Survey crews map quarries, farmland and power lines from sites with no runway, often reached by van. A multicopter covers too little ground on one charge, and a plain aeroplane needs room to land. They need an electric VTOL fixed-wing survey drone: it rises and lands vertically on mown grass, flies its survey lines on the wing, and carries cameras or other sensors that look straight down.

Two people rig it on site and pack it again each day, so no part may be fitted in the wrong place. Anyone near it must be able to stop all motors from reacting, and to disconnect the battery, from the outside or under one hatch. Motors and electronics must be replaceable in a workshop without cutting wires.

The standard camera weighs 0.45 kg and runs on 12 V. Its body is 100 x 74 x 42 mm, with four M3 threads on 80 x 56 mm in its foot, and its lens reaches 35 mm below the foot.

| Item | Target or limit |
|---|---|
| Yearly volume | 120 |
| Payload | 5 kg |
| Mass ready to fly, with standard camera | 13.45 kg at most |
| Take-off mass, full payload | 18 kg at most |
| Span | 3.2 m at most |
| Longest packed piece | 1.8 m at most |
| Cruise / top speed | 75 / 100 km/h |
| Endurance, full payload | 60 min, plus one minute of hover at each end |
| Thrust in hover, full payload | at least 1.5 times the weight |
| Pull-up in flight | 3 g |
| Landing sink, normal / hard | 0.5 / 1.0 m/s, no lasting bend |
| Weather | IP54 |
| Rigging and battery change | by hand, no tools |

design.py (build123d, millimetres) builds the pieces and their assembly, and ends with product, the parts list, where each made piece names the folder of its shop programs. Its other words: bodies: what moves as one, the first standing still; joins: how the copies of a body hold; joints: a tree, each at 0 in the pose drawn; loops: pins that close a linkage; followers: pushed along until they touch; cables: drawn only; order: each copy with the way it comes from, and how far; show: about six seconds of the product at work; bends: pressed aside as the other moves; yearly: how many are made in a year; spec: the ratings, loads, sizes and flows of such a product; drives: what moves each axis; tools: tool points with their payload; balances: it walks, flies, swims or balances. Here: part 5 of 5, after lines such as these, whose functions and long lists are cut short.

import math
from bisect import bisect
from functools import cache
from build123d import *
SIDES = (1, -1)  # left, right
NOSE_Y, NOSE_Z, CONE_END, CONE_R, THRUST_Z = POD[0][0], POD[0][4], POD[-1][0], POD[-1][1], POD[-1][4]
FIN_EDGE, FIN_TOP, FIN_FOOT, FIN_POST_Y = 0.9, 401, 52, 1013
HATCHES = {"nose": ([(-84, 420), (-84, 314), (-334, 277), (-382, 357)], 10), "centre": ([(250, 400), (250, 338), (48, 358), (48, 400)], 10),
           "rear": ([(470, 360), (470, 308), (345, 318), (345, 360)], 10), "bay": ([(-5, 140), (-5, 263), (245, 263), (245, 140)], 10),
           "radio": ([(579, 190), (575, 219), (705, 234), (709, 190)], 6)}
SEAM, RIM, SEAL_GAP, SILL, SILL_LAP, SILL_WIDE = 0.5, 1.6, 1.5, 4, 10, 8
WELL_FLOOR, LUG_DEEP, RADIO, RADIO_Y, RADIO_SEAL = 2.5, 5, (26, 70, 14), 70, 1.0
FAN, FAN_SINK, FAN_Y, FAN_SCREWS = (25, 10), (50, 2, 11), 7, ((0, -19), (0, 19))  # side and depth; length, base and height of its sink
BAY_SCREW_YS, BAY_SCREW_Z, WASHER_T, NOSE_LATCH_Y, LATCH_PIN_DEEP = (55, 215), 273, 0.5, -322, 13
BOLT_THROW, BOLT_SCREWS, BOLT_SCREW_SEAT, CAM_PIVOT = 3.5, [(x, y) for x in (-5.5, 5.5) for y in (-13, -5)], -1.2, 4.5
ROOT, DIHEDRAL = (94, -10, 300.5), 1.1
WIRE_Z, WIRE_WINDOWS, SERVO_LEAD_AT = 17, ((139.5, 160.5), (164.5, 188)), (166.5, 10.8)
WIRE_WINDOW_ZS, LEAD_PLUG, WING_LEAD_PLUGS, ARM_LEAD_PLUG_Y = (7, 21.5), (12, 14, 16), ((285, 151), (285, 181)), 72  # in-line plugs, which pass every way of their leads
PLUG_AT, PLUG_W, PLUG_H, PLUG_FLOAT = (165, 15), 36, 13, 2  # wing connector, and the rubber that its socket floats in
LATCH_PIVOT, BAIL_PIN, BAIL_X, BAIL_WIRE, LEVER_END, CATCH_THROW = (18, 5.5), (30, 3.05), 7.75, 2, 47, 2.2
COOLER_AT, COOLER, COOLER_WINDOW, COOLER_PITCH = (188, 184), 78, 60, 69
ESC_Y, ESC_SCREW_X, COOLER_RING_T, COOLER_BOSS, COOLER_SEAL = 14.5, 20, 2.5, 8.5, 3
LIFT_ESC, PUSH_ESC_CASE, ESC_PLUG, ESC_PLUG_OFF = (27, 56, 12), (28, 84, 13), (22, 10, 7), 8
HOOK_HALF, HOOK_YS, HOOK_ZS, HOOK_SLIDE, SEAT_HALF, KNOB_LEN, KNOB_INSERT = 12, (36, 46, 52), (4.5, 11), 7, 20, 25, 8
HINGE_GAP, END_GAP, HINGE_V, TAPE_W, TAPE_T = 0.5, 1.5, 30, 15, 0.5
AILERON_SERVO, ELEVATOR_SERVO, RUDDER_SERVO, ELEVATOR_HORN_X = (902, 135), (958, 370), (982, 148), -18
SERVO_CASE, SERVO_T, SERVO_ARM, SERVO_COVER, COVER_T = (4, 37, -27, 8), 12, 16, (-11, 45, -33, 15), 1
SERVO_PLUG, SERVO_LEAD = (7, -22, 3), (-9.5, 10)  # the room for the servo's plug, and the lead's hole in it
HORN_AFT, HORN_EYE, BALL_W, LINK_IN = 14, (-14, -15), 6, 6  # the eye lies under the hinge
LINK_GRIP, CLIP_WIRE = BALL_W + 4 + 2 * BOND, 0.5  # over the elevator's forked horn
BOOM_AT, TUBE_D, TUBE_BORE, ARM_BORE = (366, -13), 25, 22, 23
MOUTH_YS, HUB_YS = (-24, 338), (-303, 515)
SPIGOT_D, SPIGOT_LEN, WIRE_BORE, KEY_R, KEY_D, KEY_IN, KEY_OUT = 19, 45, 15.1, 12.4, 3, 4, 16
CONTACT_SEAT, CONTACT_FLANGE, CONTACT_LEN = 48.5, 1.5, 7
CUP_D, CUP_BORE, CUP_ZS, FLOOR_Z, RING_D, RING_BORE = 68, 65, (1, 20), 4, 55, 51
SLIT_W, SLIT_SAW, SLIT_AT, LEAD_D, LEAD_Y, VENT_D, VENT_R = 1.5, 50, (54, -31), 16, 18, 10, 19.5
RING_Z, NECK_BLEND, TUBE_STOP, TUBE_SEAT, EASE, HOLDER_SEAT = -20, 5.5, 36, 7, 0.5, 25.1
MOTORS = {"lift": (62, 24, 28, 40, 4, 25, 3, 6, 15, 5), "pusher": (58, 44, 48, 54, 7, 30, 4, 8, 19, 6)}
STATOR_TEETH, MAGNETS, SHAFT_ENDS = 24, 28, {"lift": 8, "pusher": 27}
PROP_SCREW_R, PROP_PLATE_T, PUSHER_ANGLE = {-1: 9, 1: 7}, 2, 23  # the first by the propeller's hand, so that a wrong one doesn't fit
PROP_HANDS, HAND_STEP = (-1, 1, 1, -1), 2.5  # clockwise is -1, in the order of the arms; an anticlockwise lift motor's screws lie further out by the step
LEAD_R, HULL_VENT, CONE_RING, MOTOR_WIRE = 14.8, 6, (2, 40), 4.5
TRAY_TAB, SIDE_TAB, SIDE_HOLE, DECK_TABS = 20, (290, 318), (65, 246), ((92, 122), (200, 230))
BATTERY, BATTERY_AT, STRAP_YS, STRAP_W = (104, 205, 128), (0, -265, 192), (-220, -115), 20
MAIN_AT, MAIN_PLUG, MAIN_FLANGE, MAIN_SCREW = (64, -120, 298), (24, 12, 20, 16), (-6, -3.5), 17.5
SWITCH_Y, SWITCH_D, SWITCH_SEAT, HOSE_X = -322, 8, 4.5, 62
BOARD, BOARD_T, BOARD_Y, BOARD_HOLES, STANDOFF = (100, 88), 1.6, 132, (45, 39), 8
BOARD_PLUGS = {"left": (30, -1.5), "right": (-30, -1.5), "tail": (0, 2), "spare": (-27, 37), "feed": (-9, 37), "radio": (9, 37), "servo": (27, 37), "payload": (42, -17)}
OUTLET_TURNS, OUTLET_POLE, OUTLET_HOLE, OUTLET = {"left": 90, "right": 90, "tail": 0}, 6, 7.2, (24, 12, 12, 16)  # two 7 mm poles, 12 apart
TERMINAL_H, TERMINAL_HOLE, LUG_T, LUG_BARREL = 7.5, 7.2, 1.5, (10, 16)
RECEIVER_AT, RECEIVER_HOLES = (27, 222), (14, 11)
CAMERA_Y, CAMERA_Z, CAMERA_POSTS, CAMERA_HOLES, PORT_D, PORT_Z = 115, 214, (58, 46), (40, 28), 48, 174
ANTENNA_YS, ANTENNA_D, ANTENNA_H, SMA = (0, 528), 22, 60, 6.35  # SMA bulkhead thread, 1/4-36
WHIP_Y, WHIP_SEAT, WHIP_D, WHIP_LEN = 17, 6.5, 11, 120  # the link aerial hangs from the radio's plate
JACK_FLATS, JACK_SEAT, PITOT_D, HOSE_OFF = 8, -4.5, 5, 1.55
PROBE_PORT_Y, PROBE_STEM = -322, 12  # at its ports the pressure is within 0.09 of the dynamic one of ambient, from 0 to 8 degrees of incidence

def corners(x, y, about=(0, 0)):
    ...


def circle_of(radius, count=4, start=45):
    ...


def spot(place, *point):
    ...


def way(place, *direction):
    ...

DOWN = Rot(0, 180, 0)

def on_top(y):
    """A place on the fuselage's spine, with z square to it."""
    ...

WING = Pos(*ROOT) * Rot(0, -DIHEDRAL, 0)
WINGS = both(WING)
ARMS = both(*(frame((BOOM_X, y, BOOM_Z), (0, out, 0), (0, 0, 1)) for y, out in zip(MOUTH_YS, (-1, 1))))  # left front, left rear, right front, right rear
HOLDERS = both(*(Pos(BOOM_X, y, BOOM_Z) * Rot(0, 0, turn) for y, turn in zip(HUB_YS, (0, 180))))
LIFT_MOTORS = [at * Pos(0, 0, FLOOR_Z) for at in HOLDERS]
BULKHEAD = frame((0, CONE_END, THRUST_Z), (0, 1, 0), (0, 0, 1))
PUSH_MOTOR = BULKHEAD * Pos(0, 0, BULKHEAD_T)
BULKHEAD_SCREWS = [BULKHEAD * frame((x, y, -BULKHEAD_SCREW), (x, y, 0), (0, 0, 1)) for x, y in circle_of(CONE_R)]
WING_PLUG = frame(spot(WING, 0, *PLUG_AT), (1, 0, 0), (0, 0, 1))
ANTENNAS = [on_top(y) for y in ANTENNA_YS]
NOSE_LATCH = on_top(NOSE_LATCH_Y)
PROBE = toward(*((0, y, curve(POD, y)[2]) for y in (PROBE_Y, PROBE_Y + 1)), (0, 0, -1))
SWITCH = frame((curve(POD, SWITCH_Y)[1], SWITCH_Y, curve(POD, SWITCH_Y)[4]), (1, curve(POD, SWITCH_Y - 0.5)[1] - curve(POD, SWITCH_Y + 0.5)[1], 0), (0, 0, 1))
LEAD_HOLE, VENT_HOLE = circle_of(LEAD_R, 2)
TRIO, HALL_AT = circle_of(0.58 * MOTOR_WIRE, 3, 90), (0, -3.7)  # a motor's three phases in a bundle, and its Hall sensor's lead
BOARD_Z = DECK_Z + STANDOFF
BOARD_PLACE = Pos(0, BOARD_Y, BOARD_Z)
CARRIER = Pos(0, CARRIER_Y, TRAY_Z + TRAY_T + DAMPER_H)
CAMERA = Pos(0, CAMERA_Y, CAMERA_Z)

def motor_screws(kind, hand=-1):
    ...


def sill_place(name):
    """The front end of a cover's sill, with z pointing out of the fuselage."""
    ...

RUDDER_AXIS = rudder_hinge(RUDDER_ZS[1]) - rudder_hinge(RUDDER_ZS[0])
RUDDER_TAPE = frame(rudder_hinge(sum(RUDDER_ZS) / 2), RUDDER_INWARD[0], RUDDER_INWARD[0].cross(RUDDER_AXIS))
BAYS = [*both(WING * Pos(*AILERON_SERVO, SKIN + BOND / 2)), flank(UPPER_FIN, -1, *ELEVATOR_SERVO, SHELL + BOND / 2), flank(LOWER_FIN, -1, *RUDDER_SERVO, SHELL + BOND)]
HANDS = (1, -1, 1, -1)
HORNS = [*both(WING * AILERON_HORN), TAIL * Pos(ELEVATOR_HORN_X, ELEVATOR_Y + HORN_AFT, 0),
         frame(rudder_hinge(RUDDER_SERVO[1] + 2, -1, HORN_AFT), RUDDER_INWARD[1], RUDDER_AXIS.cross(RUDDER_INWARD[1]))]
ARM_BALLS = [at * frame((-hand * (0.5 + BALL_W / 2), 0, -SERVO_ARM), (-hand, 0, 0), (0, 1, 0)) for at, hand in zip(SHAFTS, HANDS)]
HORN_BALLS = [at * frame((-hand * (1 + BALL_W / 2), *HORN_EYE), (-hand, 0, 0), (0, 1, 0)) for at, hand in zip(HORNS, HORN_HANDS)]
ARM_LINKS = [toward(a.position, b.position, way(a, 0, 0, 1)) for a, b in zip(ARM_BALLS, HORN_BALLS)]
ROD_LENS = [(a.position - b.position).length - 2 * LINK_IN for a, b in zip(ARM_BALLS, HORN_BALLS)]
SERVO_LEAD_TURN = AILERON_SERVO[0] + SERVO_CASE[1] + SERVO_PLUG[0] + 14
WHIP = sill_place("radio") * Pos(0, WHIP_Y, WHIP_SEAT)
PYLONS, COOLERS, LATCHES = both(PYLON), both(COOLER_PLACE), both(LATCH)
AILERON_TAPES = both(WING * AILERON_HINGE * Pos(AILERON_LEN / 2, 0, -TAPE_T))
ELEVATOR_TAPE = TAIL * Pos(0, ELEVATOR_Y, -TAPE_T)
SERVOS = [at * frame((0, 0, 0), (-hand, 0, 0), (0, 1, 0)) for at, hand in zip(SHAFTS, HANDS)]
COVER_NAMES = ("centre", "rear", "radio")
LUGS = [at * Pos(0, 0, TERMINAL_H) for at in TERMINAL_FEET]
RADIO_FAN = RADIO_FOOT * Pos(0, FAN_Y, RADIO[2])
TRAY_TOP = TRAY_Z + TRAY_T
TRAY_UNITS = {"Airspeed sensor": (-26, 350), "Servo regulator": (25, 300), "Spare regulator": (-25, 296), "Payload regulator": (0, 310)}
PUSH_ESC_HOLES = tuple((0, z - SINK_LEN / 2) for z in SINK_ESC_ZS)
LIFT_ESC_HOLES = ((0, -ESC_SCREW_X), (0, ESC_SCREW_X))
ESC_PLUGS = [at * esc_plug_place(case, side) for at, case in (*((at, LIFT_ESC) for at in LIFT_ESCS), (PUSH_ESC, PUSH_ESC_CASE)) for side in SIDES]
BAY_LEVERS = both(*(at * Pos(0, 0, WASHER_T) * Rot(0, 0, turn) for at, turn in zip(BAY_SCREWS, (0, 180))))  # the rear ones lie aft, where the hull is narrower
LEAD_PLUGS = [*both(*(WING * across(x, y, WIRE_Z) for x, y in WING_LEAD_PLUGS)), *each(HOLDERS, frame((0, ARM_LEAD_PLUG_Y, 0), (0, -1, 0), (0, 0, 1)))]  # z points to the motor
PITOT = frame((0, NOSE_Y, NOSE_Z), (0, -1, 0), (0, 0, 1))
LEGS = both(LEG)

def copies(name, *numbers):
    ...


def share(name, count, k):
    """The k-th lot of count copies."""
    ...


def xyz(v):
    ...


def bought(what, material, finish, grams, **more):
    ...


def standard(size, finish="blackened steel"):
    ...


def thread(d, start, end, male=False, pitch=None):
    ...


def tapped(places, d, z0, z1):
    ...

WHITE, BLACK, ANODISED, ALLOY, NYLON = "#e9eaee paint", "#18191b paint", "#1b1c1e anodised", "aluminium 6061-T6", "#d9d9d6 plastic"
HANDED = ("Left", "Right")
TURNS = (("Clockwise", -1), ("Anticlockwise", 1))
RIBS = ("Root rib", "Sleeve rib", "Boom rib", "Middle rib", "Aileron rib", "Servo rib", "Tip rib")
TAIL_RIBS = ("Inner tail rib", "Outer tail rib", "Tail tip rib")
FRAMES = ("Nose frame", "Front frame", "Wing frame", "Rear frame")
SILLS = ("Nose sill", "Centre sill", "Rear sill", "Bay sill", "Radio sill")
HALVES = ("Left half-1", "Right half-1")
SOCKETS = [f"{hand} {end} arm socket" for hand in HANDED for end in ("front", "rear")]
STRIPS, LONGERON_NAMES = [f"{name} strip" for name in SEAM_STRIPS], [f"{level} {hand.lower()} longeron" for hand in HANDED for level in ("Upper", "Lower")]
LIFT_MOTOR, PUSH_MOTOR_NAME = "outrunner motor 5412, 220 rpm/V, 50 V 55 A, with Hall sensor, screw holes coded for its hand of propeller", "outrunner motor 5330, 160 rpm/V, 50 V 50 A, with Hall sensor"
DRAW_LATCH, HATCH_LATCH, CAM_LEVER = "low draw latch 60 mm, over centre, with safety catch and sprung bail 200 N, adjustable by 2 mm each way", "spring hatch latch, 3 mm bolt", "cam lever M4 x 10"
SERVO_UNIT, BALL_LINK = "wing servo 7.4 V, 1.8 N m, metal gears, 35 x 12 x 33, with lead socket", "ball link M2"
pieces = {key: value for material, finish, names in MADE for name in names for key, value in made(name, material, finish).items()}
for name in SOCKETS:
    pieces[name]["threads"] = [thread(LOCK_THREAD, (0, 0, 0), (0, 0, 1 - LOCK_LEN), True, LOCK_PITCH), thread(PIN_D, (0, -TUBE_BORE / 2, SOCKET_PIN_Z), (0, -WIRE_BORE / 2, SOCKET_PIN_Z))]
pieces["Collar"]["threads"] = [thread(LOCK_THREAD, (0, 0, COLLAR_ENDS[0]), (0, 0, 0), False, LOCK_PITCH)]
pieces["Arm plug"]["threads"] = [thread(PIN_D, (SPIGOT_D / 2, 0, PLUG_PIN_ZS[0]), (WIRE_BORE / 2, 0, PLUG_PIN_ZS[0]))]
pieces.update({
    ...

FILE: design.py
    "Radio fan": bought("25 mm fan 12 V 0.6 W on a finned sink 25 x 50, 3.5 K/W", "aluminium", ANODISED, 22),
    "Link antenna": bought("sleeve dipole whip, SMA 1/4-36", "TPE", "#18191b plastic", 12, threads=[thread(SMA, (0, 0, 2), (0, 0, 9), False, 0.706)]),
    "Antenna": bought("helical satellite antenna, SMA 1/4-36", "ABS", "#18191b plastic", 20, threads=[thread(SMA, (0, 0, 2), (0, 0, 9), False, 0.706)]),
    "Antenna jack": bought("SMA bulkhead jack 1/4-36", "brass", "brass", 4, threads=[thread(SMA, (0, 0, 7), (0, 0, -3), True, 0.706)]),
    "Jack nut": bought("thin nut 1/4-36", "brass", "brass", 0.3, threads=[thread(SMA, (0, 0, 1.6), (0, 0, 0), False, 0.706)]),
    "Pitot tube": bought("pitot tube 5 mm", "aluminium", ANODISED, 3), "Static probe": bought("L-shaped static probe 5 mm", "aluminium", ANODISED, 5),
    "Camera": bought("mapping camera 61 MP with 35 mm lens, 12 V", "magnesium", "black plastic", 450, threads=tapped(corners(*CAMERA_HOLES), 3, 0, 6)),
    "Camera window": bought(f"coated glass disc {PORT_D + 4} x 2", "glass", "clear", 11),
    **{name: bought(DRAW_LATCH, "stainless steel 304", "stainless steel", grams) for name, grams in (("Root latch", 4), ("Latch lever", 8), ("Latch yoke", 3), ("Latch catch", 1))},
    "Latch bail": bought(DRAW_LATCH, "stainless spring steel 301", "stainless steel", 2, flexible=True),
    "Hatch latch": bought(HATCH_LATCH, "aluminium", ANODISED, 5, threads=tapped(BOLT_SCREWS, 2.5, 5 - LATCH_PIN_DEEP, -LATCH_PIN_DEEP)), "Hatch bolt": bought(HATCH_LATCH, "stainless steel 304", ANODISED, 3),
    "Lever stud": bought(CAM_LEVER, "stainless steel 304", ANODISED, 2, threads=[thread(4, (0, 0, 0), (0, 0, -10), True)]), "Bay lever": bought(CAM_LEVER, "aluminium", ANODISED, 5),
    "Link pin": bought("clevis pin 2 x 13, with knob", "stainless steel 304", "stainless steel", 1.5),
    "Link clip": bought(f"R-clip {CLIP_WIRE} for a pin of 2", "stainless spring steel 301", "stainless steel", 0.05, flexible=True),
    "Thumb screw": bought(f"spade-head thumb screw M4 x {KNOB_LEN}, with shoulder", "stainless steel 304", "blackened steel", 10, threads=[thread(4, (0, 0, 14 - KNOB_LEN), (0, 0, -KNOB_LEN), True)]),
    "Lift controller": bought("motor controller 60 V 60 A, limited to 51 A, with propeller parking", "aluminium", "black plastic", 48, threads=tapped(LIFT_ESC_HOLES, 3, 0, 6)),
    "Pusher controller": bought("motor controller 60 V 80 A, limited to 45 A, with propeller parking", "aluminium", "black plastic", 80, threads=tapped(PUSH_ESC_HOLES, 3, 0, 6)),
    **{f"{name} stator": bought(LIFT_MOTOR, "steel", "#3a3c40 plastic", 105, threads=tapped(motor_screws("lift", hand), 3, 0, MOTORS["lift"][4])) for name, hand in TURNS},
    "Lift windings": bought(LIFT_MOTOR, "copper", "copper", 55), "Lift bearing": bought(LIFT_MOTOR, "steel", "steel", 4),
    **{f"{name} circlip": bought(motor, "spring steel", "blackened steel", 0.1) for name, motor in (("Lift", LIFT_MOTOR), ("Pusher", PUSH_MOTOR_NAME))},
    **{f"{name} rotor": bought(LIFT_MOTOR, "steel", ANODISED, 75, threads=tapped(circle_of(PROP_SCREW_R[hand], 2, 90), 3, MOTORS["lift"][2], MOTORS["lift"][1] - 2)) for name, hand in TURNS},
    "Pusher stator": bought(PUSH_MOTOR_NAME, "steel", ANODISED, 200, threads=tapped(motor_screws("pusher"), 4, 0, MOTORS["pusher"][4])),
    "Pusher windings": bought(PUSH_MOTOR_NAME, "copper", "copper", 90), "Pusher bearing": bought(PUSH_MOTOR_NAME, "steel", "steel", 7),
    "Pusher rotor": bought(PUSH_MOTOR_NAME, "steel", ANODISED, 130, threads=[thread(8, (0, 0, MOTORS["pusher"][2] + SHAFT_ENDS["pusher"]), (0, 0, MOTORS["pusher"][2] + 10), True)]),
    **{f"{hand} propeller": bought(f"carbon propeller 20 x 6.5, {hand.lower()}", "carbon fibre", "#2b2c30 plastic", 42) for hand in ("Clockwise", "Anticlockwise")},
    "Pusher propeller": bought("carbon propeller 500 x 305, pusher, with two drive-pin holes", "carbon fibre", "#2b2c30 plastic", 70),
    "Servo": bought(SERVO_UNIT, "aluminium", "#7a1f1f plastic", 27), "Servo arm": bought(SERVO_UNIT, "aluminium", "aluminium", 2, threads=tapped([(0, SERVO_ARM)], 2, 0.5, -2)),
    "Link ball": bought(BALL_LINK, "brass", "brass", 0.5), "Link eye": bought(BALL_LINK, "PA6", "black plastic", 0.3, threads=[thread(2, (0, 14, 0), (0, LINK_IN - 1, 0))]),
    **{f"{name} rod": standard(f"ROD M2x{round(ROD_LENS[k])}", "stainless steel") for name, k in (("Aileron", 0), ("Elevator", 2), ("Rudder", 3))},
    **{name: standard(size, "brass") for size, names in (("INSERT M3x4", ("Sill insert", "Post insert", "Hardpoint insert", "Ring insert", "Shelf insert")), ("INSERT M4x6", ("Lug insert", "Leg insert")),
                                                       (f"INSERT M4x{KNOB_INSERT}", ("Tail insert",))) for name in names},
    # Screws in metal threads come with a locking patch, which their sizes don't say
    **{name: standard(size, "stainless steel") for name, size in {
        "Terminal screw": "ISO7380 M5x8", "Terminal washer": "DIN137 M5", "Thumb washer": "DIN137 M4",
        "Standoff": "STANDOFF M3x8", "Cover screw": "ISO7380 M3x6", "Camera screw": "ISO7380 M3x6", "Board screw": "ISO7380 M3x6", "Damper screw": "ISO7380 M3x5",
        "Leg screw": "ISO7380 M4x16", "Leg nut": "ISO10511 M4", "Latch screw": "TAPPING 2.2x6.5", "Servo screw": "TAPPING 2.2x6.5", "Saddle screw": "ISO7380 M3x8", "Arm dowel": "ISO2338 3x20",
        "Socket screw": "ISO4026 M2x8", "Contact screw": "ISO4026 M2x3", "Clocking pin": "ISO2338 2x3", "Shelf screw": "ISO7380 M3x6", "Hatch screw": "ISO7380 M2.5x10",
        "Propeller screw": "ISO7380 M3x14", "Bulkhead screw": "ISO7380 M3x8", "Clamp screw": "ISO4762 M3x12", "Pusher washer": "ISO7089 M8", "Pusher nut": "ISO7040 M8",
        "Long horn screw": "ISO4762 M2x16", "Short horn screw": "ISO4762 M2x10", "Arm ball screw": "ISO4762 M2x10", "Horn ball screw": "ISO4762 M2x12", "Horn nut": "ISO10511 M2", "Switch nut": "ISO4035 M8x1"}.items()},
    **{name: standard(size) for name, size in {"Bracket screw": "ISO7380 M4x20", "Controller screw": "ISO7380 M3x6", "Radio screw": "ISO7380 M3x8", "Fan screw": "ISO7380 M3x6", "Cooler screw": "TAPPING 2.2x9.5", "Motor screw": "ISO4762 M3x6",
                                               "Sink screw": "ISO7380 M3x14", "Pusher screw": "ISO4762 M4x8"}.items()}})

# ---- what moves

ROTORS = ("left front rotor", "left rear rotor", "right front rotor", "right rear rotor")
PROPS = ("Clockwise propeller-1", "Anticlockwise propeller-1", "Anticlockwise propeller-2", "Clockwise propeller-2")
LIFT_ROTORS, LIFT_STATORS, MOTOR_HOLDERS = ([prop.replace("propeller", part) for prop in PROPS] for part in ("rotor", "stator", "holder"))
ARM_TUBES = ("Front arm-1", "Rear arm-1", "Front arm-2", "Rear arm-2")
# Each surface: its name, piece, tape, horn screw, rod, servo frame, travel, a point on its hinge and the hinge's direction
SURFACES = [("left aileron", "Left aileron-1", "Aileron tape-1", "Long horn screw-1", "Aileron rod-1", "Servo frame-1", 20, spot(AILERON_TAPES[0], 0, 0, TAPE_T), way(AILERON_TAPES[0], 1, 0, 0)),
            ("right aileron", "Right aileron-1", "Aileron tape-2", "Long horn screw-2", "Aileron rod-2", "Mirrored servo frame-1", 20, spot(AILERON_TAPES[1], 0, 0, TAPE_T), way(AILERON_TAPES[1], 1, 0, 0)),
            ("elevator", "Elevator-1", "Elevator tape-1", "Short horn screw-1", "Elevator rod-1", "Servo frame-2", 25, spot(ELEVATOR_TAPE, 0, 0, TAPE_T), Vector(1, 0, 0)),
            ("rudder", "Rudder-1", "Rudder tape-1", "Short horn screw-2", "Rudder rod-1", "Mirrored servo frame-2", 25, RUDDER_TAPE.position, RUDDER_AXIS.normalized())]
# Rated, peak and speed at the worst of the travel: 1.8 N m and 400 degrees a second through linkages of 0.93, 0.8 to 1.1, and 1.45 to 1.8
SERVO_RATINGS = ((0.9, 1.6, 420), (0.9, 1.6, 420), (0.8, 1.4, 360), (1.4, 2.4, 220))
HORN_COPIES = ("Horn-1", "Horn-2", "Elevator horn-1", "Horn-3")
HORN_FIXINGS = [("Link pin-1", "Link clip-1") if n is None else (f"Horn ball screw-{n}", f"Horn nut-{n}") for n in (1, 2, None, 3)]

bodies, joints, loops, drives, joins = {"airframe": []}, [], [], [], []
for k, name in enumerate(ROTORS):
    bodies[name] = [LIFT_ROTORS[k], f"Lift circlip-{k + 1}", PROPS[k], f"Propeller plate-{k + 1}", *share("Propeller screw", 2, k)]
    joints.append({"name": name, "type": "hinge", "on": "airframe", "moves": name, "at": xyz(spot(LIFT_MOTORS[k], 0, 0, 11)), "axis": [0, 0, -1 if PROPS[k].startswith("Clock") else 1]})
    drives.append({"joint": name, "by": [LIFT_STATORS[k], LIFT_ROTORS[k]], "rated": 1.3, "peak": 2.2, "speed": 46200})
bodies["pusher"] = ["Pusher rotor-1", "Pusher circlip-1", "Pusher propeller-1", "Pusher washer-1", "Pusher nut-1"]
joints.append({"name": "pusher", "type": "hinge", "on": "airframe", "moves": "pusher", "at": xyz(spot(PUSH_MOTOR, 0, 0, 21)), "axis": [0, 1, 0]})  # the blades' drag tightens the nut
drives.append({"joint": "pusher", "by": ["Pusher stator-1", "Pusher rotor-1"], "rated": 1.2, "peak": 2.5, "speed": 42000})
for k, (name, piece, tape, screw, rod, _, travel, at, axis) in enumerate(SURFACES):
    n = k + 1
    bodies[name] = [piece, screw, HORN_COPIES[k], f"Link ball-{n + 4}", *HORN_FIXINGS[k]]
    bodies[f"{name} servo"] = [f"Servo arm-{n}", f"Link ball-{n}", f"Arm ball screw-{n}"]
    bodies[f"{name} link"] = [rod, *copies("Link eye", n, n + 4)]
    joints += [{"name": name, "type": "hinge", "on": "airframe", "moves": name, "at": xyz(at), "axis": [round(c, 6) for c in axis], "range": [-travel, travel], "flexes": tape},
               {"name": f"{name} servo", "type": "hinge", "on": "airframe", "moves": f"{name} servo", "at": xyz(SERVOS[k].position), "axis": [round(c, 6) for c in way(SERVOS[k], 0, 0, 1)], "range": [-45, 45]},
               {"name": f"{name} link", "type": "ball", "on": f"{name} servo", "moves": f"{name} link", "at": xyz(ARM_BALLS[k].position), "axis": xyz(way(ARM_BALLS[k], 0, 0, 1)),
                "range": {"tilt": [-15, 15], "lean": [-15, 15], "turn": [-50, 50]}}]
    loops.append({"between": [f"{name} link", name], "type": "ball", "at": xyz(HORN_BALLS[k].position)})
    drives.append({"joint": name, "by": [f"Servo-{n}", f"Servo arm-{n}"], **dict(zip(("rated", "peak", "speed"), SERVO_RATINGS[k]))})

# Worked by hand in the field: name, moving and fixed part, kind, place, direction and travel
CATCHES = [("hatch bolt", "Hatch bolt-1", "Hatch latch-1", "slide", NOSE_LATCH * Pos(0, 0, -LATCH_PIN_DEEP), (0, 1, 0), BOLT_THROW)]
for k, hand in enumerate(("left", "right")):
    CATCHES += [(f"{hand} wing latch", f"Latch lever-{k + 1}", f"Root latch-{k + 1}", "hinge", LATCHES[k] * Pos(0, *LATCH_PIVOT), (1, 0, 0), 75),
                (f"{hand} latch catch", f"Latch catch-{k + 1}", f"Root latch-{k + 1}", "slide", LATCHES[k] * Pos(0, LEVER_END + 2, 2), (0, 1, 0), CATCH_THROW),
                *((f"{hand} {end} bay lever", f"Bay lever-{n + 1}", f"Lever stud-{n + 1}", "hinge", BAY_LEVERS[n] * Pos(0, 0, CAM_PIVOT), (-1, 0, 0), 90)
                  for n, end in ((2 * k, "front"), (2 * k + 1, "rear")))]
for name, moving, fixed, kind, at, axis, travel in CATCHES:
    bodies[name] = [moving]
    joints.append({"name": name, "type": kind, "on": "airframe", "moves": name, "at": xyz(at.position), "axis": [round(c, 6) for c in way(at, *axis)], "range": [0, travel], "holds_by": [moving, fixed]})
# A wing latch opens once its catch is slid back; its bail swings on the lever, and lies in the root plate's notches
followers = []
for k, hand in enumerate(("left", "right")):
    lever, bail = f"{hand} wing latch", f"{hand} latch bail"
    next(joint for joint in joints if joint["name"] == lever)["after"] = {f"{hand} latch catch": CATCH_THROW}
    bodies[bail] = [f"Latch yoke-{k + 1}", f"Latch bail-{k + 1}"]
    joints.append({"name": bail, "type": "hinge", "on": lever, "moves": bail, "at": xyz(spot(LATCHES[k], 0, *BAIL_PIN)), "axis": [round(c, 6) for c in way(LATCHES[k], 1, 0, 0)], "range": [-90, 0]})
    followers.append({"joint": bail, "between": [f"Latch bail-{k + 1}", f"Root plate-{k + 1}"], "toward": 1})


# ---- what holds

def join(how, first, *others):
    joins.extend([first, other, how] for other in others)


ANTENNA_PADS, FIN_BEADS = ("Front antenna pad-1", "Rear antenna pad-1"), ("Upper fin bead-1", "Lower fin bead-1")
LONGERON_PAIRS = [[f"{name}-1" for name in pair] for pair in (LONGERON_NAMES[:2], LONGERON_NAMES[2:])]
SKELETON = [*(f"{name}-1" for name in (*FRAMES, *SILLS)), *ANTENNA_PADS, "Keel-1", "Fin post-1", "Front fin post-1", "Rudder post-1", "Pitot block-1", "Probe block-1", "Leg block-1", "Tail saddle-1", "Fin shoe-1", "Leg pad-1", "Cone ring-1",
            *(f"{name}-1" for name in STRIPS), *FIN_BEADS]
join("glue", HALVES[0], HALVES[1], *SKELETON, *copies("Sink ring", 1, 2), *LONGERON_PAIRS[0], "Switch pad-1", "Main shelf-1", "Gear bearer-1", "Left fairing-1", "Rudder tape-1")
join("glue", HALVES[1], *SKELETON, *LONGERON_PAIRS[1], "Gear bearer-2", "Right fairing-1", SURFACES[2][5], SURFACES[3][5])
join("glue", "Front fin post-1", *LONGERON_PAIRS[0], *LONGERON_PAIRS[1])
join("glue", "Tail skid-1", "Fin shoe-1")
join("glue", "Battery tray-1", "Nose frame-1", "Front frame-1", "Keel-1", "Battery stop-1", "Leg block-1", *copies("Gear bearer", 1, 2))
join("glue", "Leg block-1", "Keel-1", *copies("Gear bearer", 1, 2))
join("glue", "Battery stop-1", "Battery pad-1")
join("glue", "Avionics tray-1", "Wing frame-1", "Rear frame-1")
join("glue", "Avionics tray-1", *(f"{name}-1" for name in TRAY_UNITS))  # by mounting tape, which peels off
join("glue", "Pitot block-1", "Pitot tube-1")
join("glue", "Probe block-1", "Static probe-1")
join("glue", "Tail saddle-1", "Hook pad-1")
join("glue", "Front frame-1", "Leg block-1", "Battery stop-1", *copies("Gear bearer", 1, 2))
join("glue", "Radio plate-1", "Radio cooler-1")  # a bead that seals; the radio's screws hold it
join("glue", "Heat sink-1", "Sink seal-1")
join("glue", "Belly pan-1", "Camera window-1")
join("glue", "Bulkhead-1", "Vent patch-1")
join("clamp", "Link clip-1", "Link pin-1")
join("press", "Main socket-1", "Main plug-1")
join("press", "Main shelf-1", *copies("Shelf insert", 1, 2))
join("press", "Tail saddle-1", "Tail insert-1")
join("press", "Bulkhead-1", "Bulkhead bush-1")
join("press", "Deck-1", *share("Standoff", 8, 0))
join("press", "Belly pan-1", *share("Lug insert", 4, 0), *share("Post insert", 4, 0))
join("press", "Leg block-1", *share("Leg insert", 4, 0))
join("solder", "Power board-1", *share("Board socket", 3, 0), *share("Terminal", 2, 0))
for k, controller in enumerate((*share("Lift controller", 4, 0), "Pusher controller-1")):
    join("press", controller, *share("Controller plug", 2, k))
for n in range(1, len(LEAD_PLUGS) + 1):
    join("press", f"Lead socket-{n}", f"Lead plug-{n}")
for n in (1, 2, 3):
    join("press", f"Board socket-{n}", f"Board plug-{n}")
for name in ("Nose", "Centre", "Rear", "Bay", "Radio"):
    join("glue", f"{name} sill-1", f"{name} seal-1")
for k, name in enumerate(COVER_NAMES):
    join("press", f"{name.capitalize()} sill-1", *share("Sill insert", 4, k))
for skin in ("Tail top-1", "Tail bottom-1"):
    join("glue", skin, "Tail block-1", "Tail spar-1", "Tail bead-1", "Tail core-1", *(copy for name in TAIL_RIBS for copy in copies(name, 1, 2)))
join("glue", "Tail bottom-1", "Tail top-1", "Elevator tape-1")
join("glue", "Tail tube-1", "Tail block-1", *(copy for name in TAIL_RIBS[:2] for copy in copies(name, 1, 2)))
for k, hand in enumerate(HANDED):
    n, top, bottom = k + 1, f"{hand} wing top-1", f"{hand} wing bottom-1"
    ribs, (low_cap, high_cap) = [f"{name}-{n}" for name in RIBS], share("Spar cap", 2, k)
    join("glue", f"Side plate-{n}", "Front frame-1", "Wing frame-1", "Deck-1", "Main centre sleeve-1", "Rear centre sleeve-1")
    join("glue", f"Root plate-{n}", f"{hand} fairing-1", "Main centre sleeve-1", "Rear centre sleeve-1", f"Socket bed-{n}")
    join("glue", f"Socket bed-{n}", f"Wing socket-{n}")
    join("glue", f"Cooling plate-{n}", f"Cooler seal-{n}")
    join("press", f"Terminal boot-{n}", f"Cable lug-{n}")
    join("glue", bottom, top, f"{hand} bottom laminate-1", f"{hand} nose bead-1", SURFACES[k][2])
    join("glue", top, f"{hand} top laminate-1", f"{hand} nose bead-1")
    join("glue", f"{hand} bottom laminate-1", *ribs, low_cap, f"Rear web-{n}", f"{hand} hardpoint-1", f"Cooler ring-{n}", SURFACES[k][5], f"{hand} core-1", f"Inner floor liner-{n}", f"Outer floor liner-{n}")
    join("glue", f"{hand} top laminate-1", *ribs, high_cap, f"Rear web-{n}", f"{hand} latch tray-1", f"{hand} core-1", f"{hand} inner roof liner-1", f"{hand} outer roof liner-1")
    join("glue", f"{hand} hardpoint-1", *ribs[2:4])
    join("glue", f"Main web-{n}", low_cap, high_cap, *ribs[1:-1], f"{hand} hardpoint-1")
    join("glue", f"Rear web-{n}", *ribs[1:5], f"{hand} hardpoint-1")
    join("glue", f"Main sleeve-{n}", *ribs[:3])
    for cradle in (f"Inner cradle-{n}", f"Outer cradle-{n}"):
        join("glue", cradle, f"Main sleeve-{n}", f"Main web-{n}")
    join("glue", f"Rear sleeve-{n}", *ribs[:2])
    join("glue", ribs[0], f"Wing plug-{n}", f"{hand} latch tray-1")
    join("press", f"{hand} hardpoint-1", *share("Hardpoint insert", 4, k))
    join("press", f"Sink ring-{n}", f"Ring insert-{n}")
    join("glue", f"Boom-{n}", f"Front saddle-{n}", f"Rear saddle-{n}", *(f"{name}-1" for name in SOCKETS[2 * k:2 * k + 2]))
    join("tie", f"Battery strap-{n}", "Battery-1")  # closed by hook and loop
for k in range(4):
    n, (_, piece, tape, _, rod, *_) = k + 1, SURFACES[k]
    join("glue", f"Arm plug-{n}", ARM_TUBES[k], *share("Arm dowel", 2, k), share("Clocking pin", 2, k)[0])
    join("glue", MOTOR_HOLDERS[k], share("Clocking pin", 2, k)[1])
    join("clamp", MOTOR_HOLDERS[k], ARM_TUBES[k])
    join("press", MOTOR_HOLDERS[k], f"Arm bush-{n}")
    join("glue", piece, tape, HORN_COPIES[k])
    join("glue", rod, *copies("Link eye", n, n + 4))  # screwed on, set to length, and fixed with thread locker


# ---- the order of assembly

def put(names, direction=None, travel=40):
    names = [names] if isinstance(names, str) else list(names)
    return {"put": names} if direction is None else {"put": names, "from": [round(c, 5) for c in Vector(direction).normalized()], "travel": travel}


def group(name, *steps):
    return {"group": name, "steps": list(steps)}


def poured(*names):
    return {"put": list(names), "in_place": "poured"}


def normal(place, sign=1):
    return way(place, 0, 0, sign)


UP, BELOW, LEFT, RIGHT, AHEAD, BEHIND = (0, 0, 1), (0, 0, -1), (1, 0, 0), (-1, 0, 0), (0, -1, 0), (0, 1, 0)


def sill_steps():
    for k, name in enumerate(COVER_NAMES):
        title, out = name.capitalize(), normal(sill_place(name))
        yield group(f"{name} sill", put(f"{title} sill-1"), put(share("Sill insert", 4, k), out, 20), put(f"{title} seal-1", out, 60))
    yield group("nose sill", put("Nose sill-1"), put("Nose seal-1", UP, 120))
    yield group("bay sill", put("Bay sill-1"), put("Bay seal-1", BELOW, 120))

def fuselage_steps():
    yield from sill_steps()
    yield group("deck", put("Deck-1"), put(share("Standoff", 8, 0), BELOW, 15))
    yield group("leg block", put("Leg block-1"), put(share("Leg insert", 4, 0), UP, 15))
    yield group("tail saddle", put("Tail saddle-1"), put("Tail insert-1", UP, 20), put("Hook pad-1", BEHIND, 10))
    yield group("battery stop", put("Battery stop-1"), put("Battery pad-1", UP, 20))
    yield group("main shelf", put("Main shelf-1"), put(copies("Shelf insert", 1, 2), UP, 15))
    for n in (1, 2):
        yield group(f"ring {n}", put(f"Sink ring-{n}"), put(f"Ring insert-{n}", RIGHT, 15))
        yield group(f"jack {n}", put(ANTENNA_PADS[n - 1]), put(f"Antenna jack-{n}", normal(ANTENNAS[n - 1], -1), 20))
    yield group("avionics", put("Avionics tray-1"), put([*share("Damper", 4, 0), *(f"{name}-1" for name in TRAY_UNITS)], UP), put(share("Damper screw", 4, 0), BELOW, 15))
    yield group("skeleton", put("Side plate-1"), put("@deck", RIGHT, 20), put("Side plate-2", RIGHT, 20), put("Front frame-1", AHEAD, 20), put("Wing frame-1", BEHIND, 20),
                put("@leg block", AHEAD), put("Battery tray-1", AHEAD, 20), put("Nose frame-1", AHEAD, 20), put(["Keel-1", *copies("Gear bearer", 1, 2)], BELOW), put("@battery stop", UP, 20),
                put("@avionics", BEHIND, 20), put("Rear frame-1", BEHIND, 20))
    yield group("right half", put(HALVES[1]), put(LONGERON_PAIRS[1], LEFT, 60), put(SURFACES[2][5], normal(BAYS[2]), 120), put(SURFACES[3][5], normal(BAYS[3]), 120))
    yield from (put(HALVES[0]), put([*LONGERON_PAIRS[0], "Switch pad-1", "@main shelf"], RIGHT, 100), put("Arming switch-1", normal(SWITCH), 20), put("Switch nut-1", normal(SWITCH, -1), 20))
    yield put(["Pitot block-1", "Probe block-1", "Fin post-1", "Front fin post-1", "Rudder post-1", "@ring 1", "@ring 2", "@jack 1", "@jack 2"], RIGHT, 100)
    yield put(["@skeleton", *(f"@{name} sill" for name in ("nose", "bay", *COVER_NAMES)), *(f"{name}-1" for name in STRIPS)], RIGHT, 200)
    yield poured(*FIN_BEADS)
    yield put("@right half", RIGHT, 120)
    yield put("@tail saddle", UP)
    yield from (put("Pitot tube-1", AHEAD, 60), put("Static probe-1", normal(PROBE), 30), put("Cone ring-1", BEHIND, 50))
    yield from (put("Main socket-1", UP, 80), put(copies("Shelf screw", 1, 2), UP, 80))
    yield from (put("Fin shoe-1", BELOW), put("Tail skid-1", BELOW, 60))
    yield put(["Main centre sleeve-1", "Rear centre sleeve-1"], LEFT, 200)
    for k, hand in enumerate(HANDED):
        out = (SIDES[k], 0, 0)
        yield from (put(f"{hand} fairing-1", out, 60), put(f"Wing socket-{k + 1}", out), put(f"Root plate-{k + 1}", out, 20), put(f"Socket bed-{k + 1}", out, 20))
    yield group("legs", put("Leg bracket-1"), *(step for k, at in enumerate(LEGS) for step in (
        put(f"Leg-{k + 1}", normal(at)), put(share("Leg screw", 4, k), normal(at), 20), put(share("Leg nut", 4, k), normal(at, -1), 15))))
    yield from (put("Leg pad-1", BELOW), put("@legs", BELOW), *(put(share(name, 4, 0), BELOW, 30) for name in ("Bracket washer", "Bracket screw")))
    yield group("pusher", put("Bulkhead-1"), put(["Bulkhead bush-1", "Vent patch-1"], AHEAD, 20), put(["Pusher stator-1", "Pusher windings-1", "Pusher rotor-1", "Pusher circlip-1", *copies("Pusher bearing", 1, 2)], BEHIND), put(share("Pusher screw", 4, 0), AHEAD, 30))
    yield put("@pusher", BEHIND)
    yield from (put(f"Bulkhead screw-{k + 1}", normal(at), 15) for k, at in enumerate(BULKHEAD_SCREWS))
    # The pusher's plug has gone ahead of it into the tail boom. It and the supply's are drawn out of the window on their slack, and mated there
    yield group("heat sink", put("Heat sink-1"), put("Sink seal-1", LEFT), put("Pusher controller-1", LEFT), put(copies("Sink screw", 3, 4), RIGHT, 30),
                put(share("Controller plug", 2, 4), LEFT, 20))
    yield from (put("@heat sink", RIGHT), put(copies("Sink screw", 1, 2), RIGHT, 30))
    yield group("board", put("Power board-1"), put([*share("Board socket", 3, 0), *share("Terminal", 2, 0)], UP, 20))
    yield put(["@board", *copies("Satellite receiver", 1, 2), "Autopilot-1"], UP, 130)
    yield put([*share("Board screw", 8, 0), *share("Damper screw", 4, 1), *share("Board plug", 3, 0)], UP, 130)
    yield from (put(share(name, 2, 0), UP, 130) for name in ("Cable lug", "Terminal washer", "Terminal screw", "Terminal boot"))
    yield from (put(f"{name}-{k + 1}", normal(at), 20) for k, at in enumerate(ANTENNAS) for name in ("Jack nut", "Antenna"))


def surface_steps(k, from_the):
    """A control surface with its horn, taped on."""
    name, piece, tape, screw, *_ = SURFACES[k]
    yield group(name, put(piece), put(HORN_COPIES[k], normal(HORNS[k], -1), 20), put(screw, normal(HORNS[k]), 25))
    yield put(f"@{name}", from_the, 60)
    yield put(tape, normal([*AILERON_TAPES, ELEVATOR_TAPE, RUDDER_TAPE][k], -1), 20)


def servo_steps(k):
    n, name, rod, out = k + 1, SURFACES[k][0], SURFACES[k][4], normal(BAYS[k], -1)
    yield from (put([f"Servo-{n}", f"Servo arm-{n}"], out, 25), put(f"Servo cover-{n}", out, 25), put(share("Servo screw", 4, k), out, 15))
    yield group(f"{name} link", put(rod), put([f"Link eye-{n}", f"Link ball-{n}"], way(ARM_LINKS[k], 0, -1, 0), 15), put([f"Link eye-{n + 4}", f"Link ball-{n + 4}"], way(ARM_LINKS[k], 0, 1, 0), 15))
    yield put(f"@{name} link", out + normal(ARM_BALLS[k]), 25)
    yield put(f"Arm ball screw-{n}", normal(ARM_BALLS[k]), 12)


def horn_steps(k):
    pin, keeper = HORN_FIXINGS[k]
    yield from (put(pin, normal(HORN_BALLS[k]), 18), put(keeper, BEHIND if k == 2 else normal(HORN_BALLS[k], -1), 8))


def lead_pair(j):
    return group(f"lead {j + 1}", put(f"Lead socket-{j + 1}"), put(f"Lead plug-{j + 1}", normal(LEAD_PLUGS[j]), 15))


def wing_steps(k):
    n, hand, up, down, inboard = k + 1, HANDED[k], normal(WINGS[k]), normal(WINGS[k], -1), (-SIDES[k], 0, 0)
    low_cap, high_cap = share("Spar cap", 2, k)
    yield group(f"hardpoint {n}", put(f"{hand} hardpoint-1"), put(share("Hardpoint insert", 4, k), down, 15))
    yield group(f"cooler {n}", put(f"Cooling plate-{n}"), put([*share("Lift controller", 2, k), f"Cooler seal-{n}"], up, 20), put(share("Controller screw", 4, k), down, 15),
                put(share("Controller plug", 4, k), up, 15))
    yield group(f"top {n}", put(f"{hand} wing top-1"), put(f"{hand} top laminate-1", down, 50), put([f"{hand} inner roof liner-1", f"{hand} outer roof liner-1"], down, 50))
    yield group(f"boom {n}", put(f"Boom-{n}"), put(f"Front saddle-{n}", AHEAD, 170))
    yield from (put(f"{hand} wing bottom-1"), put(f"{hand} bottom laminate-1", up), put([low_cap, f"Cooler ring-{n}", SURFACES[k][5]], up), put([f"{name}-{n}" for name in RIBS], up), put([f"Main web-{n}", f"Rear web-{n}"], up),
                put([f"Inner floor liner-{n}", f"Outer floor liner-{n}", f"@hardpoint {n}", f"Inner cradle-{n}", f"Outer cradle-{n}"], up), put([high_cap, f"{hand} latch tray-1"], up), put([f"Main sleeve-{n}", f"Rear sleeve-{n}", f"Wing plug-{n}"], inboard, 360),
                poured(f"{hand} nose bead-1"), put(f"@top {n}", up, 50), poured(f"{hand} core-1"))
    yield from (*surface_steps(k, down), *servo_steps(k), *horn_steps(k))
    yield from (put(f"@boom {n}", down), put(f"Rear saddle-{n}", BEHIND, 180), put(share("Saddle screw", 4, k), down, 15))
    # Each phase socket goes in from the arm socket's mouth, tail first. The tail's plug is drawn through boom, pylon and rib to the cooler's window, mated there, and pushed back into the bay
    for j, (x, y) in zip((2 * k, 2 * k + 1), WING_LEAD_PLUGS):
        yield from (put(f"{SOCKETS[j]}-1", normal(ARMS[j]), 70), put(f"Phase socket-{j + 1}", normal(ARMS[j]), 70), put(f"Socket screw-{j + 1}", BELOW, 15))
        yield lead_pair(j)
        yield {"put": [f"@lead {j + 1}"], "path": [xyz(way(WINGS[k], SIDES[k] * (COOLER_AT[0] - x), COOLER_AT[1] - y, 0)), xyz(down * 40)]}
    yield from (put(f"@cooler {n}", down, 25), put(share("Cooler screw", 4, k), down, 15))


def arm_steps(k):
    n, out, back, side, pins = k + 1, normal(ARMS[k]), normal(ARMS[k], -1), way(HOLDERS[k], 1, 0, 0), share("Clocking pin", 2, k)
    pin_side = side * -PROP_HANDS[k]
    yield group(f"motor {n}", put(MOTOR_HOLDERS[k]), put(f"Arm bush-{n}", back), put([LIFT_STATORS[k], f"Lift windings-{n}", LIFT_ROTORS[k], f"Lift circlip-{n}", *share("Lift bearing", 2, k)], UP, 25), put(share("Motor screw", 4, k), BELOW))
    yield group(f"collar {n}", put(f"Collar-{n}"), put(f"Collar ring-{n}", out, 20))
    # The phase plug goes into the bonded arm tail first; the motor's plug passes the holder's bush, is mated at the tube's end, and pushed back in
    yield lead_pair(k + 4)
    yield group(f"arm {n}", put(f"Arm plug-{n}"), put(share("Arm dowel", 2, k), back, 60), put(ARM_TUBES[k], out), put(pins[0], pin_side, 15), put(f"@collar {n}", out, 270),
                put(f"Phase plug-{n}", back, 60), put(f"Contact screw-{n}", side, 15), put(f"@lead {k + 5}", out, 70), put(f"@motor {n}", out), put(pins[1], pin_side, 20), put(share("Clamp screw", 2, k), side, 20))
    yield put(f"@arm {n}", out, 70)  # the arm slides straight in, and only the collar is turned


def tailplane_steps():
    yield group("tail frame", put("Tail block-1"), put("Tail tube-1", LEFT, 300),
                *(put(f"{name}-{k + 1}", (side, 0, 0), 160) for name in TAIL_RIBS[:2] for k, side in enumerate(SIDES)), put("Tail spar-1", BEHIND))
    yield from (put("Tail bottom-1"), put("@tail frame", UP), put(copies(TAIL_RIBS[2], 1, 2), UP), poured("Tail bead-1"), put("Tail top-1", UP), poured("Tail core-1"), *surface_steps(2, BELOW))


def closing_steps():
    yield group("camera", put("Camera plate-1"), put("Camera-1", UP, 50), put(share("Camera screw", 4, 0), BELOW, 15))
    yield group("payload", put("Belly pan-1"), put(["Camera window-1", *share("Post insert", 4, 0)], UP, 120), put(share("Lug insert", 2, 0), LEFT, 15), put(share("Lug insert", 2, 1), RIGHT, 15),
                put("@camera", UP, 110), put(share("Camera screw", 4, 1), UP, 70))
    yield from (put("@payload", BELOW, 130), *(put(names, out, 15) for k, out in enumerate((LEFT, RIGHT)) for names in (share("Sealing washer", 2, k), [*share("Lever stud", 2, k), *share("Bay lever", 2, k)])))
    yield group("radio", put("Radio plate-1"), put("Radio cooler-1", normal(WHIP), 20), put(["Antenna jack-3", "Radio-1"], normal(WHIP, -1)),
                put([*copies("Radio screw", 1, 2), "Jack nut-3"], normal(WHIP), 15), put("Radio fan-1", normal(RADIO_FAN), 20), put(copies("Fan screw", 1, 2), normal(RADIO_FAN), 30))
    for k, (name, cover) in enumerate(zip(COVER_NAMES, ("Centre cover-1", "Rear cover-1", "@radio"))):
        yield from (put(cover, BELOW if name == "radio" else UP), *(put(share(small, 4, k), normal(sill_place(name)), 25) for small in ("Cover washer", "Cover screw")))
    yield put("Link antenna-1", normal(WHIP), 20)
    yield {"put": ["Battery-1"], "path": [[0, 0, 15], [0, -28, 0], [0, 0, 180]]}
    yield {"put": copies("Battery strap", 1, 2), "in_place": "tied"}
    yield put("Main plug-1", UP, 80)
    yield group("nose hatch", put("Nose hatch-1"), put(["Hatch latch-1", "Hatch bolt-1"], normal(NOSE_LATCH, -1), 30), put(share("Hatch screw", 4, 0), normal(NOSE_LATCH), 15))
    yield {"put": ["@nose hatch"], "turn": {"at": xyz(on_top(HATCHES["nose"][0][0][0]).position), "axis": [1, 0, 0], "angle": -15}, "path": [[0, -30, 8], [0, 0, 80]]}  # its knob holds the bolt back
    yield from (put(PROPS, UP, 20), put(share("Propeller plate", 4, 0), UP, 20), put(share("Propeller screw", 8, 0), UP, 20))
    yield from (put(f"Pusher {name}-1", BEHIND) for name in ("propeller", "washer", "nut"))


order = [*fuselage_steps(), *surface_steps(3, BEHIND), *servo_steps(3), *horn_steps(3), *servo_steps(2),
         group("tailplane", *tailplane_steps()), {"put": ["@tailplane"], "path": [[0, HOOK_SLIDE, 0], [0, 0, 40]]}, *(put(f"Thumb {name}-1", UP, 30) for name in ("ring", "washer", "screw")), *horn_steps(2),
         put(["Main joiner-1", "Rear joiner-1"], LEFT, 560)]
# Each draw latch is screwed on with its wing pushed home, and the nuts of its bail set its draw; after that it is opened by its catch and lever
for k, hand in enumerate(HANDED):
    order += [group(f"{hand} wing", *wing_steps(k)), put(f"@{hand} wing", (SIDES[k], 0, 0), 360), put([f"{name}-{k + 1}" for name in ("Root latch", "Latch lever", "Latch yoke", "Latch bail", "Latch catch")], normal(WINGS[k]), 20),
              put(share("Latch screw", 2, k), normal(WINGS[k]), 20)]
order += [*(step for k in range(4) for step in arm_steps(k)), *closing_steps()]


# ---- the harness

RED, BLUE, DARK, GREY = "#c0281e plastic", "#2b62b0 plastic", "black rubber", "#8a8c90 plastic"
cables = []


def cable(d, finish, *corners, on=Pos(), side=1):
    """A lead along straight legs, with its corners rounded to a radius of more than three diameters."""
    points = [Vector(side * p.X, p.Y, p.Z) for p in (spot(on, *p) for p in corners)]
    legs = [b - a for a, b in zip(points, points[1:])]
    through = [(points[0], legs[0])]
    for at, u, v in zip(points[1:], legs, legs[1:]):
        reach = max(3.3 * d * math.tan(math.radians(u.get_angle(v)) / 2), min(0.3 * u.length, 0.3 * v.length, 15))
        through += [(at - u.normalized() * reach, u), (at + v.normalized() * reach, v)]
    cables.append({"d": d, "finish": finish, "through": [["airframe", xyz(p), xyz(along.normalized())] for p, along in [*through, (points[-1], legs[-1])]]})


def outlet(name, x=0.0, y=0.0, z=0.0):
    return spot(BOARD_PLACE, BOARD_PLUGS[name][0] + x, BOARD_PLUGS[name][1] + y, BOARD_T + z)


def rise(point, z):
    return point, (tuple(point)[0], tuple(point)[1], z)


def port(x, row, z):
    """Down into the autopilot's front (-1) or rear (1) row of sockets."""
    return rise(spot(CARRIER, x, 30 * row, 7.5), z)[::-1]


def side_port(side, y, z):
    return rise(spot(CARRIER, 26 * side, y, 6), z)[::-1]


def unit_top(name, x, y, high, z):
    return rise((TRAY_UNITS[name][0] + x, TRAY_UNITS[name][1] + y, TRAY_TOP + high), z)


def plug_back(k, across_plug):
    """Where a lead leaves a controller's plug, and a point straight out from there."""
    return [spot(ESC_PLUGS[k], across_plug, ESC_PLUG[1] / 2 + out, ESC_PLUG[2] / 2) for out in (0, 10)]


PLUG_SIDE, SOCKET_BACK, PLUG_Z = OUTLET[2] + OUTLET[3] - 4, WING_PLUG.position - (22, 0, 0), LIFT_ESC[2] + ESC_PLUG[2] / 2
MOTOR_LEADS = [*((MOTOR_WIRE, DARK, at) for at in TRIO), (2, GREY, HALL_AT)]
PLUG_PITCH = (-7.5, -2.5, 2.5, 7.5)  # across every controller's plugs: three heavy contacts, then the signals
SUPPLY_PINS = dict(zip((RED, DARK, GREY), PLUG_PITCH[1:]))
ROOT_PINS, ROOT_PITCH, SERVO_PIN = {DARK: -11.5, RED: -2.5, GREY: 11}, 4.5, 5  # along the wing's connector: pairs of contacts for minus, plus and throttle, one for each controller
PAN_LOOP, TAIL_BOW, MOTOR_BOW = 68, (575, -24), 12  # service slack: the belly pan comes down 130 on its leads, and the heat sink comes out 40
for pole, colour in ((1, RED), (-1, DARK)):
    (x, y, z), lug = MAIN_AT, spot(LUGS[pole < 0], 0, -LUG_BARREL[0], LUG_BARREL[1])
    high, low, start = z + 10 + 4 * pole, 256.5 + 3.5 * pole, (x, y + 5.5 * pole, z - MAIN_PLUG[3])
    cable(6.5, colour, (24 - 5 * pole, -198 + 5 * pole, BATTERY_AT[2] + BATTERY[2]), (42 - 4 * pole, -192 + 6 * pole, 332), (x - 2, -178 + 6 * pole, high + 12), (x, -152, high), (x, y - MAIN_PLUG[0] / 2, high))
    cable(6.5, colour, start, (*start[:2], low), (x, -62, low), (33 - 5 * pole, -12, low), (25 - 8 * pole, 26, 343), *rise(lug, 344)[::-1])
    start, z = outlet("tail", OUTLET_POLE * pole, OUTLET[1] / 2, PLUG_SIDE), THRUST_Z + SUPPLY_PINS[colour]
    cable(MOTOR_WIRE, colour, start, start + (0, 15, 0), (start.X, 185, 331), (9 + 3 * pole, 230, 331), (12 + 3 * pole, 300, 316), (12 + 3 * pole, 490, 296),
          (20 + 3 * pole, TAIL_BOW[0] - 55, 292), (TAIL_BOW[1] + 3 * pole, TAIL_BOW[0], 292), (20 + 3 * pole, TAIL_BOW[0] + 55, 290), (7 + 3 * pole, 735, z + 3),
          (-4.5, 830, z), plug_back(9, SUPPLY_PINS[colour])[0])
    for side in SIDES:
        y, start = SOCKET_BACK.Y + ROOT_PINS[colour], outlet("left", OUTLET[1] / 2, OUTLET_POLE * pole, PLUG_SIDE)
        cable(6.3, colour, start, start + (11, 0, 0), (SOCKET_BACK.X - 11, y, SOCKET_BACK.Z), (SOCKET_BACK.X, y, SOCKET_BACK.Z), side=side)
for side in SIDES:
    x, z = BOOM_AT
    for k, aft in enumerate((-1, 1)):
        # Supply and throttle to each lift controller, one above the other, with slack to draw it out of the wing
        at, reach = COOLER_AT[1] + aft * ESC_Y, ESC_PLUG_OFF + ESC_PLUG[1] / 2
        for d, colour, level in ((MOTOR_WIRE, RED, 20.5), (MOTOR_WIRE, DARK, 14.5), (2, GREY, 9)):
            root, pin = PLUG_AT[0] + ROOT_PINS[colour] + aft * ROOT_PITCH / 2, at + side * SUPPLY_PINS[colour]
            cable(d, colour, (16, root, PLUG_AT[1]), (22, root, PLUG_AT[1]), (40, root, level), (80, (135, 148)[k], level), (132, (161, 180)[k], level),
                  (COOLER_AT[0] - reach - 22, pin, max(level, LIFT_ESC[2] + 2)), (COOLER_AT[0] - reach - 5, pin, PLUG_Z), (COOLER_AT[0] - reach, pin, PLUG_Z), on=WING, side=side)
        # Its three phases and the Hall sensor's lead: by an in-line plug to the arm's joint, and from there by another to the motor
        holder, mouth, hub, (plug_x, plug_y), (_, front, back) = HOLDERS[k], MOUTH_YS[k], HUB_YS[k], WING_LEAD_PLUGS[k], LEAD_PLUG
        for (d, colour, (u, v)), pitch, y, end in zip(MOTOR_LEADS, PLUG_PITCH, ((143, 149, 155, 159.3), (184, 178, 172, 168.5))[k], (0, -4.6, 4.6, 0)):
            start, inline = at - side * pitch, lambda along, hand=aft: (plug_x + along, plug_y - hand * u, WIRE_Z + v)
            cable(d, colour, (COOLER_AT[0] + reach, start, PLUG_Z), (COOLER_AT[0] + 34, start, PLUG_Z), inline(-back - 10, side), inline(-back, side), on=WING, side=side)
            cable(d, colour, inline(front), inline(front + 8), (328, y, WIRE_Z), (x - 4, y, WIRE_Z), (x + u, y + aft * 22, z + v),
                  (x + u, mouth - ROOT[1] - aft * (CONTACT_SEAT + 13 - CONTACT_FLANGE), z + v), on=WING, side=side)
            cable(d, colour, (u, abs(hub - mouth) + SPIGOT_LEN - 12, v), (u, ARM_LEAD_PLUG_Y + back, v), on=holder, side=side)
            cable(d, colour, (u, ARM_LEAD_PLUG_Y - front, v), (u, TUBE_STOP - 4, v), (end, MOTORS["lift"][3] / 2 - abs(end) / 9, FLOOR_Z + 2) if d > 2 else (0, LEAD_Y + 1.5, FLOOR_Z), on=holder, side=side)
    # The aileron servo's lead
    (y, z), x, end = SERVO_LEAD_AT, AILERON_SERVO[0] + SERVO_CASE[1], AILERON_SERVO[1] + SERVO_LEAD[0]
    cable(2.5, GREY, *((out, PLUG_AT[0] + SERVO_PIN, level) for out, level in ((16, PLUG_AT[1]), (22, PLUG_AT[1]), (40, 9))), (80, 124, 10), (240, 136, 9), (290, 166, 9), (325, 166, WIRE_Z), (350, 166, WIRE_Z), (380, y, z),
          (SERVO_LEAD_TURN - 28, y, z), (SERVO_LEAD_TURN, y, z), (SERVO_LEAD_TURN, end, z), (x, end, z), on=WING, side=side)
    cable(3.5, GREY, SOCKET_BACK + (0, 9, 0), (50, SOCKET_BACK.Y + 9, SOCKET_BACK.Z), (48, 190, 300), (44, 270, 300), *side_port(1, -20, 290), side=side)
    cable(2.5, GREY, *rise((RECEIVER_AT[0] + 12, RECEIVER_AT[1] - 4, BOARD_Z + BOARD_T), 296), (38, 270, 293), (31, 355, 284), *port(17, -1, 282), side=side)
# Aerials
cable(2.5, DARK, *rise(spot(ANTENNAS[0], 0, 0, -12), 348), (-28, 120, 346), *rise((-RECEIVER_AT[0], RECEIVER_AT[1], BOARD_Z + 4.5), 332)[::-1])
cable(2.5, DARK, *rise(spot(ANTENNAS[1], 0, 0, -12), 299), (0, 480, 299), (3, 400, 300), *rise((RECEIVER_AT[0], RECEIVER_AT[1], BOARD_Z + 4.5), 308)[::-1])
cable(2, DARK, (0, WHIP_Y, WHIP_SEAT - 12), (0, WHIP_Y, -21), (0, RADIO_Y - 25, -21), (0, RADIO_Y - 25, SEAM - RADIO[2]), on=sill_place("radio"))
FAN_LEAD_Z = FAN_SINK[2] + FAN[1] / 2
cable(1.5, DARK, (8, -36, 0), (8, -36, FAN_LEAD_Z), (8, -FAN[0] / 2, FAN_LEAD_Z), on=RADIO_FAN)
RADIO_FACE = sorted((spot(sill_place("radio"), x, RADIO_Y - RADIO[1] / 2, -8) for x in (-8, 8)), key=lambda p: p.X)
# Supplies from the power board, and from the three regulators
cable(3, BLUE, *rise(outlet("feed"), 301), (-9, 270, 301), *port(-3, -1, 288))
cable(3, RED, *rise(outlet("spare"), 301), (-20, 205, 301), (-20, 250, 297), *unit_top("Spare regulator", 0, -12, 10, 290)[::-1])
cable(3, RED, *rise(outlet("servo"), 301), (18, 205, 301), (18, 250, 297), *unit_top("Servo regulator", 0, -18, 14, 290)[::-1])
cable(3, RED, *rise(outlet("payload"), 299), (41, 160, 299), (32, 190, 307), (6, 215, 307), *unit_top("Payload regulator", 4, -6, 10, 290)[::-1])
cable(3, BLUE, *unit_top("Spare regulator", 0, 14, 10, 284), *port(-8, -1, 284))
cable(3, BLUE, *unit_top("Servo regulator", -4, 20, 14, 284), *port(9, -1, 284))
cable(3, BLUE, *unit_top("Payload regulator", 5, -16, 10, 275), (7, 240, 270), (PAN_LOOP, 236, 250), (PAN_LOOP, 172, 235), (7, 180, 235), (7, CAMERA_Y + 37, 235))
cable(2.5, BLUE, *rise(outlet("radio"), 298), (12, 195, 298), (12, 195, 232), (10, 540, 231), RADIO_FACE[1])
# Signals to and from the autopilot
cable(2.5, GREY, (0, CAMERA_Y + 37, 242), (0, 172, 242), (-PAN_LOOP, 172, 242), (-PAN_LOOP, 191, 242), (0, 191, 242), (0, 191, 295), (0, 270, 295), *port(3, -1, 284))
cable(2.5, GREY, spot(SWITCH, 0, 0, -15), spot(SWITCH, 0, 0, -26), (36, -290, SIDE_HOLE[1]), (HOSE_X - 1, -284, SIDE_HOLE[1]), (HOSE_X, -240, SIDE_HOLE[1]), (SIDE_HOLE[0], -60, SIDE_HOLE[1]),
      (SIDE_HOLE[0], 275, SIDE_HOLE[1]), (52, 350, 275), *side_port(1, 0, 280))
cable(2, GREY, *unit_top("Airspeed sensor", 0, 4, 12, 278), *port(-12.5, -1, 278))
cable(2.5, GREY, *port(-12, 1, 280)[::-1], (-10, 462, 280), (-10, 462, 232), (-10, 540, 231), RADIO_FACE[0])
cable(2, GREY, *port(-4, 1, 283)[::-1], (-4, 490, 288), (12, TAIL_BOW[0] - 55, 288), (TAIL_BOW[1] - 8, TAIL_BOW[0], 288), (12, TAIL_BOW[0] + 55, 287),
      (-4.5, 735, 287), (-4.5, 830, THRUST_Z + SUPPLY_PINS[GREY]), plug_back(9, SUPPLY_PINS[GREY])[0])
for bay, hand, x, z in zip(BAYS[2:], HANDS[2:], (2, 10), (290, 260)):
    lead, clear = (spot(bay, hand * out, *SERVO_LEAD) for out in (SERVO_CASE[1], SERVO_COVER[1] + 12))
    cable(2.5, GREY, *port(x, 1, 283)[::-1], (x, 500, 283), (-x / 2, 735, (z + THRUST_Z) / 2), (5, 860, z), (5, clear.Y, z), clear, lead)
# The pusher's phases and Hall lead, and the hoses for total and static pressure
for (d, colour, (u, v)), pitch in zip(MOTOR_LEADS, PLUG_PITCH):
    at, bends = Pos(*LEAD_HOLE) * DOWN * Pos(u, v), ((-4, 0, 0), (MOTOR_BOW, MOTOR_BOW, 28), (-MOTOR_BOW, -MOTOR_BOW, 64), (*LEAD_HOLE, 100))
    bundle = [spot(BULKHEAD * Pos(x, y, FIN_POST_Y - CONE_END + aft) * DOWN, 1.4 * u, 1.4 * v, 0) for x, y, aft in bends]
    cable(d, colour, *plug_back(8, pitch), *bundle, spot(BULKHEAD * at, 0, 0, 6), spot(PUSH_MOTOR * at, 0, 0, -MOTORS["pusher"][4]))

for off, start in ((HOSE_OFF, [spot(PITOT, 0, 0, -38), (0, -325, NOSE_Z)]), (-HOSE_OFF, [spot(PROBE, 0, 0, -PROBE_STEM - 8), spot(PROBE, 0, 0, -PROBE_STEM - 16), (-20, -305, 228)])):
    z, sensor = SIDE_HOLE[1] + off, TRAY_TOP + 7 + off
    cable(3, "#d8e2e6 plastic", *start, (2 - HOSE_X, -280, z), (-HOSE_X, -240, z), (-SIDE_HOLE[0], -60, z), (-SIDE_HOLE[0], 275, z), (-54, 350, sensor), (TRAY_UNITS["Airspeed sensor"][0] - 10, 350, sensor))

product = {
    "name": "VTOL fixed-wing survey drone",
    "yearly": 120,
    "pieces": pieces,
    "bodies": bodies,
    "joins": joins,
    "joints": joints,
    "loops": loops,
    "followers": followers,
    "bends": [[f"Latch bail-{n}", f"Root plate-{n}"] for n in (1, 2)],
    "drives": drives,
    "tools": [{"on": "Camera plate-1", "at": xyz(CAMERA.position), "payload_kg": 5}],
    "balances": True,
    "order": order,
    "show": [{"move": {"left aileron": 20, "right aileron": -20, "elevator": 25, "rudder": 25}, "seconds": 0.7},
             {"move": {"left aileron": -20, "right aileron": 20, "elevator": -25, "rudder": -25}, "seconds": 1},
             {"move": {"left aileron": 0, "right aileron": 0, "elevator": 0, "rudder": 0}, "seconds": 0.5},
             {"move": {name: 1080 for name in ROTORS}, "seconds": 1.5, "steady": True},
             {"move": {"pusher": 720, **{name: 1800 for name in ROTORS}}, "seconds": 1.2, "steady": True},
             {"move": {"pusher": 2160, "elevator": 8}, "seconds": 1.4, "steady": True}],
    # IP54: hatches, cooling plates, wing connectors and servo bays are sealed from the hull and the wiring bays, and the hull breathes through a membrane
    "spec": {"size": [2900, None, None], "grams": 13450, "volts": 44.4, "ip": 54},
    # Rails: 44.4 V from the pack and its protection board, through the anti-spark plug (the isolator) and the shunts: 70 A in hover, 110 A in transition,
    #   and 249 A with all five controllers at their limits, which the board and its 300 A monitor bear.
    #   Each wing has a 125 A fuse, a 150 A plug and 8.4 mm2 (35 A in hover, 102 A at most), and at its root a pair of 60 A contacts for each controller;
    #   the tail has a 60 A fuse and 3.3 mm2 (45 A at most).
    #   Each of the five regulators has a fuse of its own, ahead of those, so that a shorted controller takes only its own branch.
    #   5 V 3 A from the board and 5.3 V 5 A from the spare regulator to the autopilot's two inputs; it feeds receivers and airspeed sensor.
    #   7.4 V 25 A from the servo regulator to the autopilot's servo rail. 12 V 3 A from the board to the radio, 12 V 4 A from the payload regulator to the camera.
    # Lift motors: a 60 A controller each, limited to 51 A, under the wing; three phases of 3.3 mm2 (25 A in hover, 51 A peak) and a Hall lead through boom, arm joint and arm,
    #   with an in-line plug in the wing and one in the arm, so that controller, boom, each contact of the joint and motor come off without cutting.
    # Pusher: the controller behind the heat sink; three phases of 3.3 mm2 (20 A in cruise, 42 A peak) and a Hall lead, by which it parks the blades level before landing.
    # Servos: autopilot outputs, by the wing connectors and through the tail boom. The radio's coax goes to the whip under its plate.
    # Thin leads are drawn as one sleeve, with their cores and return inside, and without their small keyed plugs
    # The arming switch, on the autopilot's safety input, cuts all five motor outputs. There are no brakes. The one fan runs from the radio's 12 V fan output.
    "cables": cables,
}
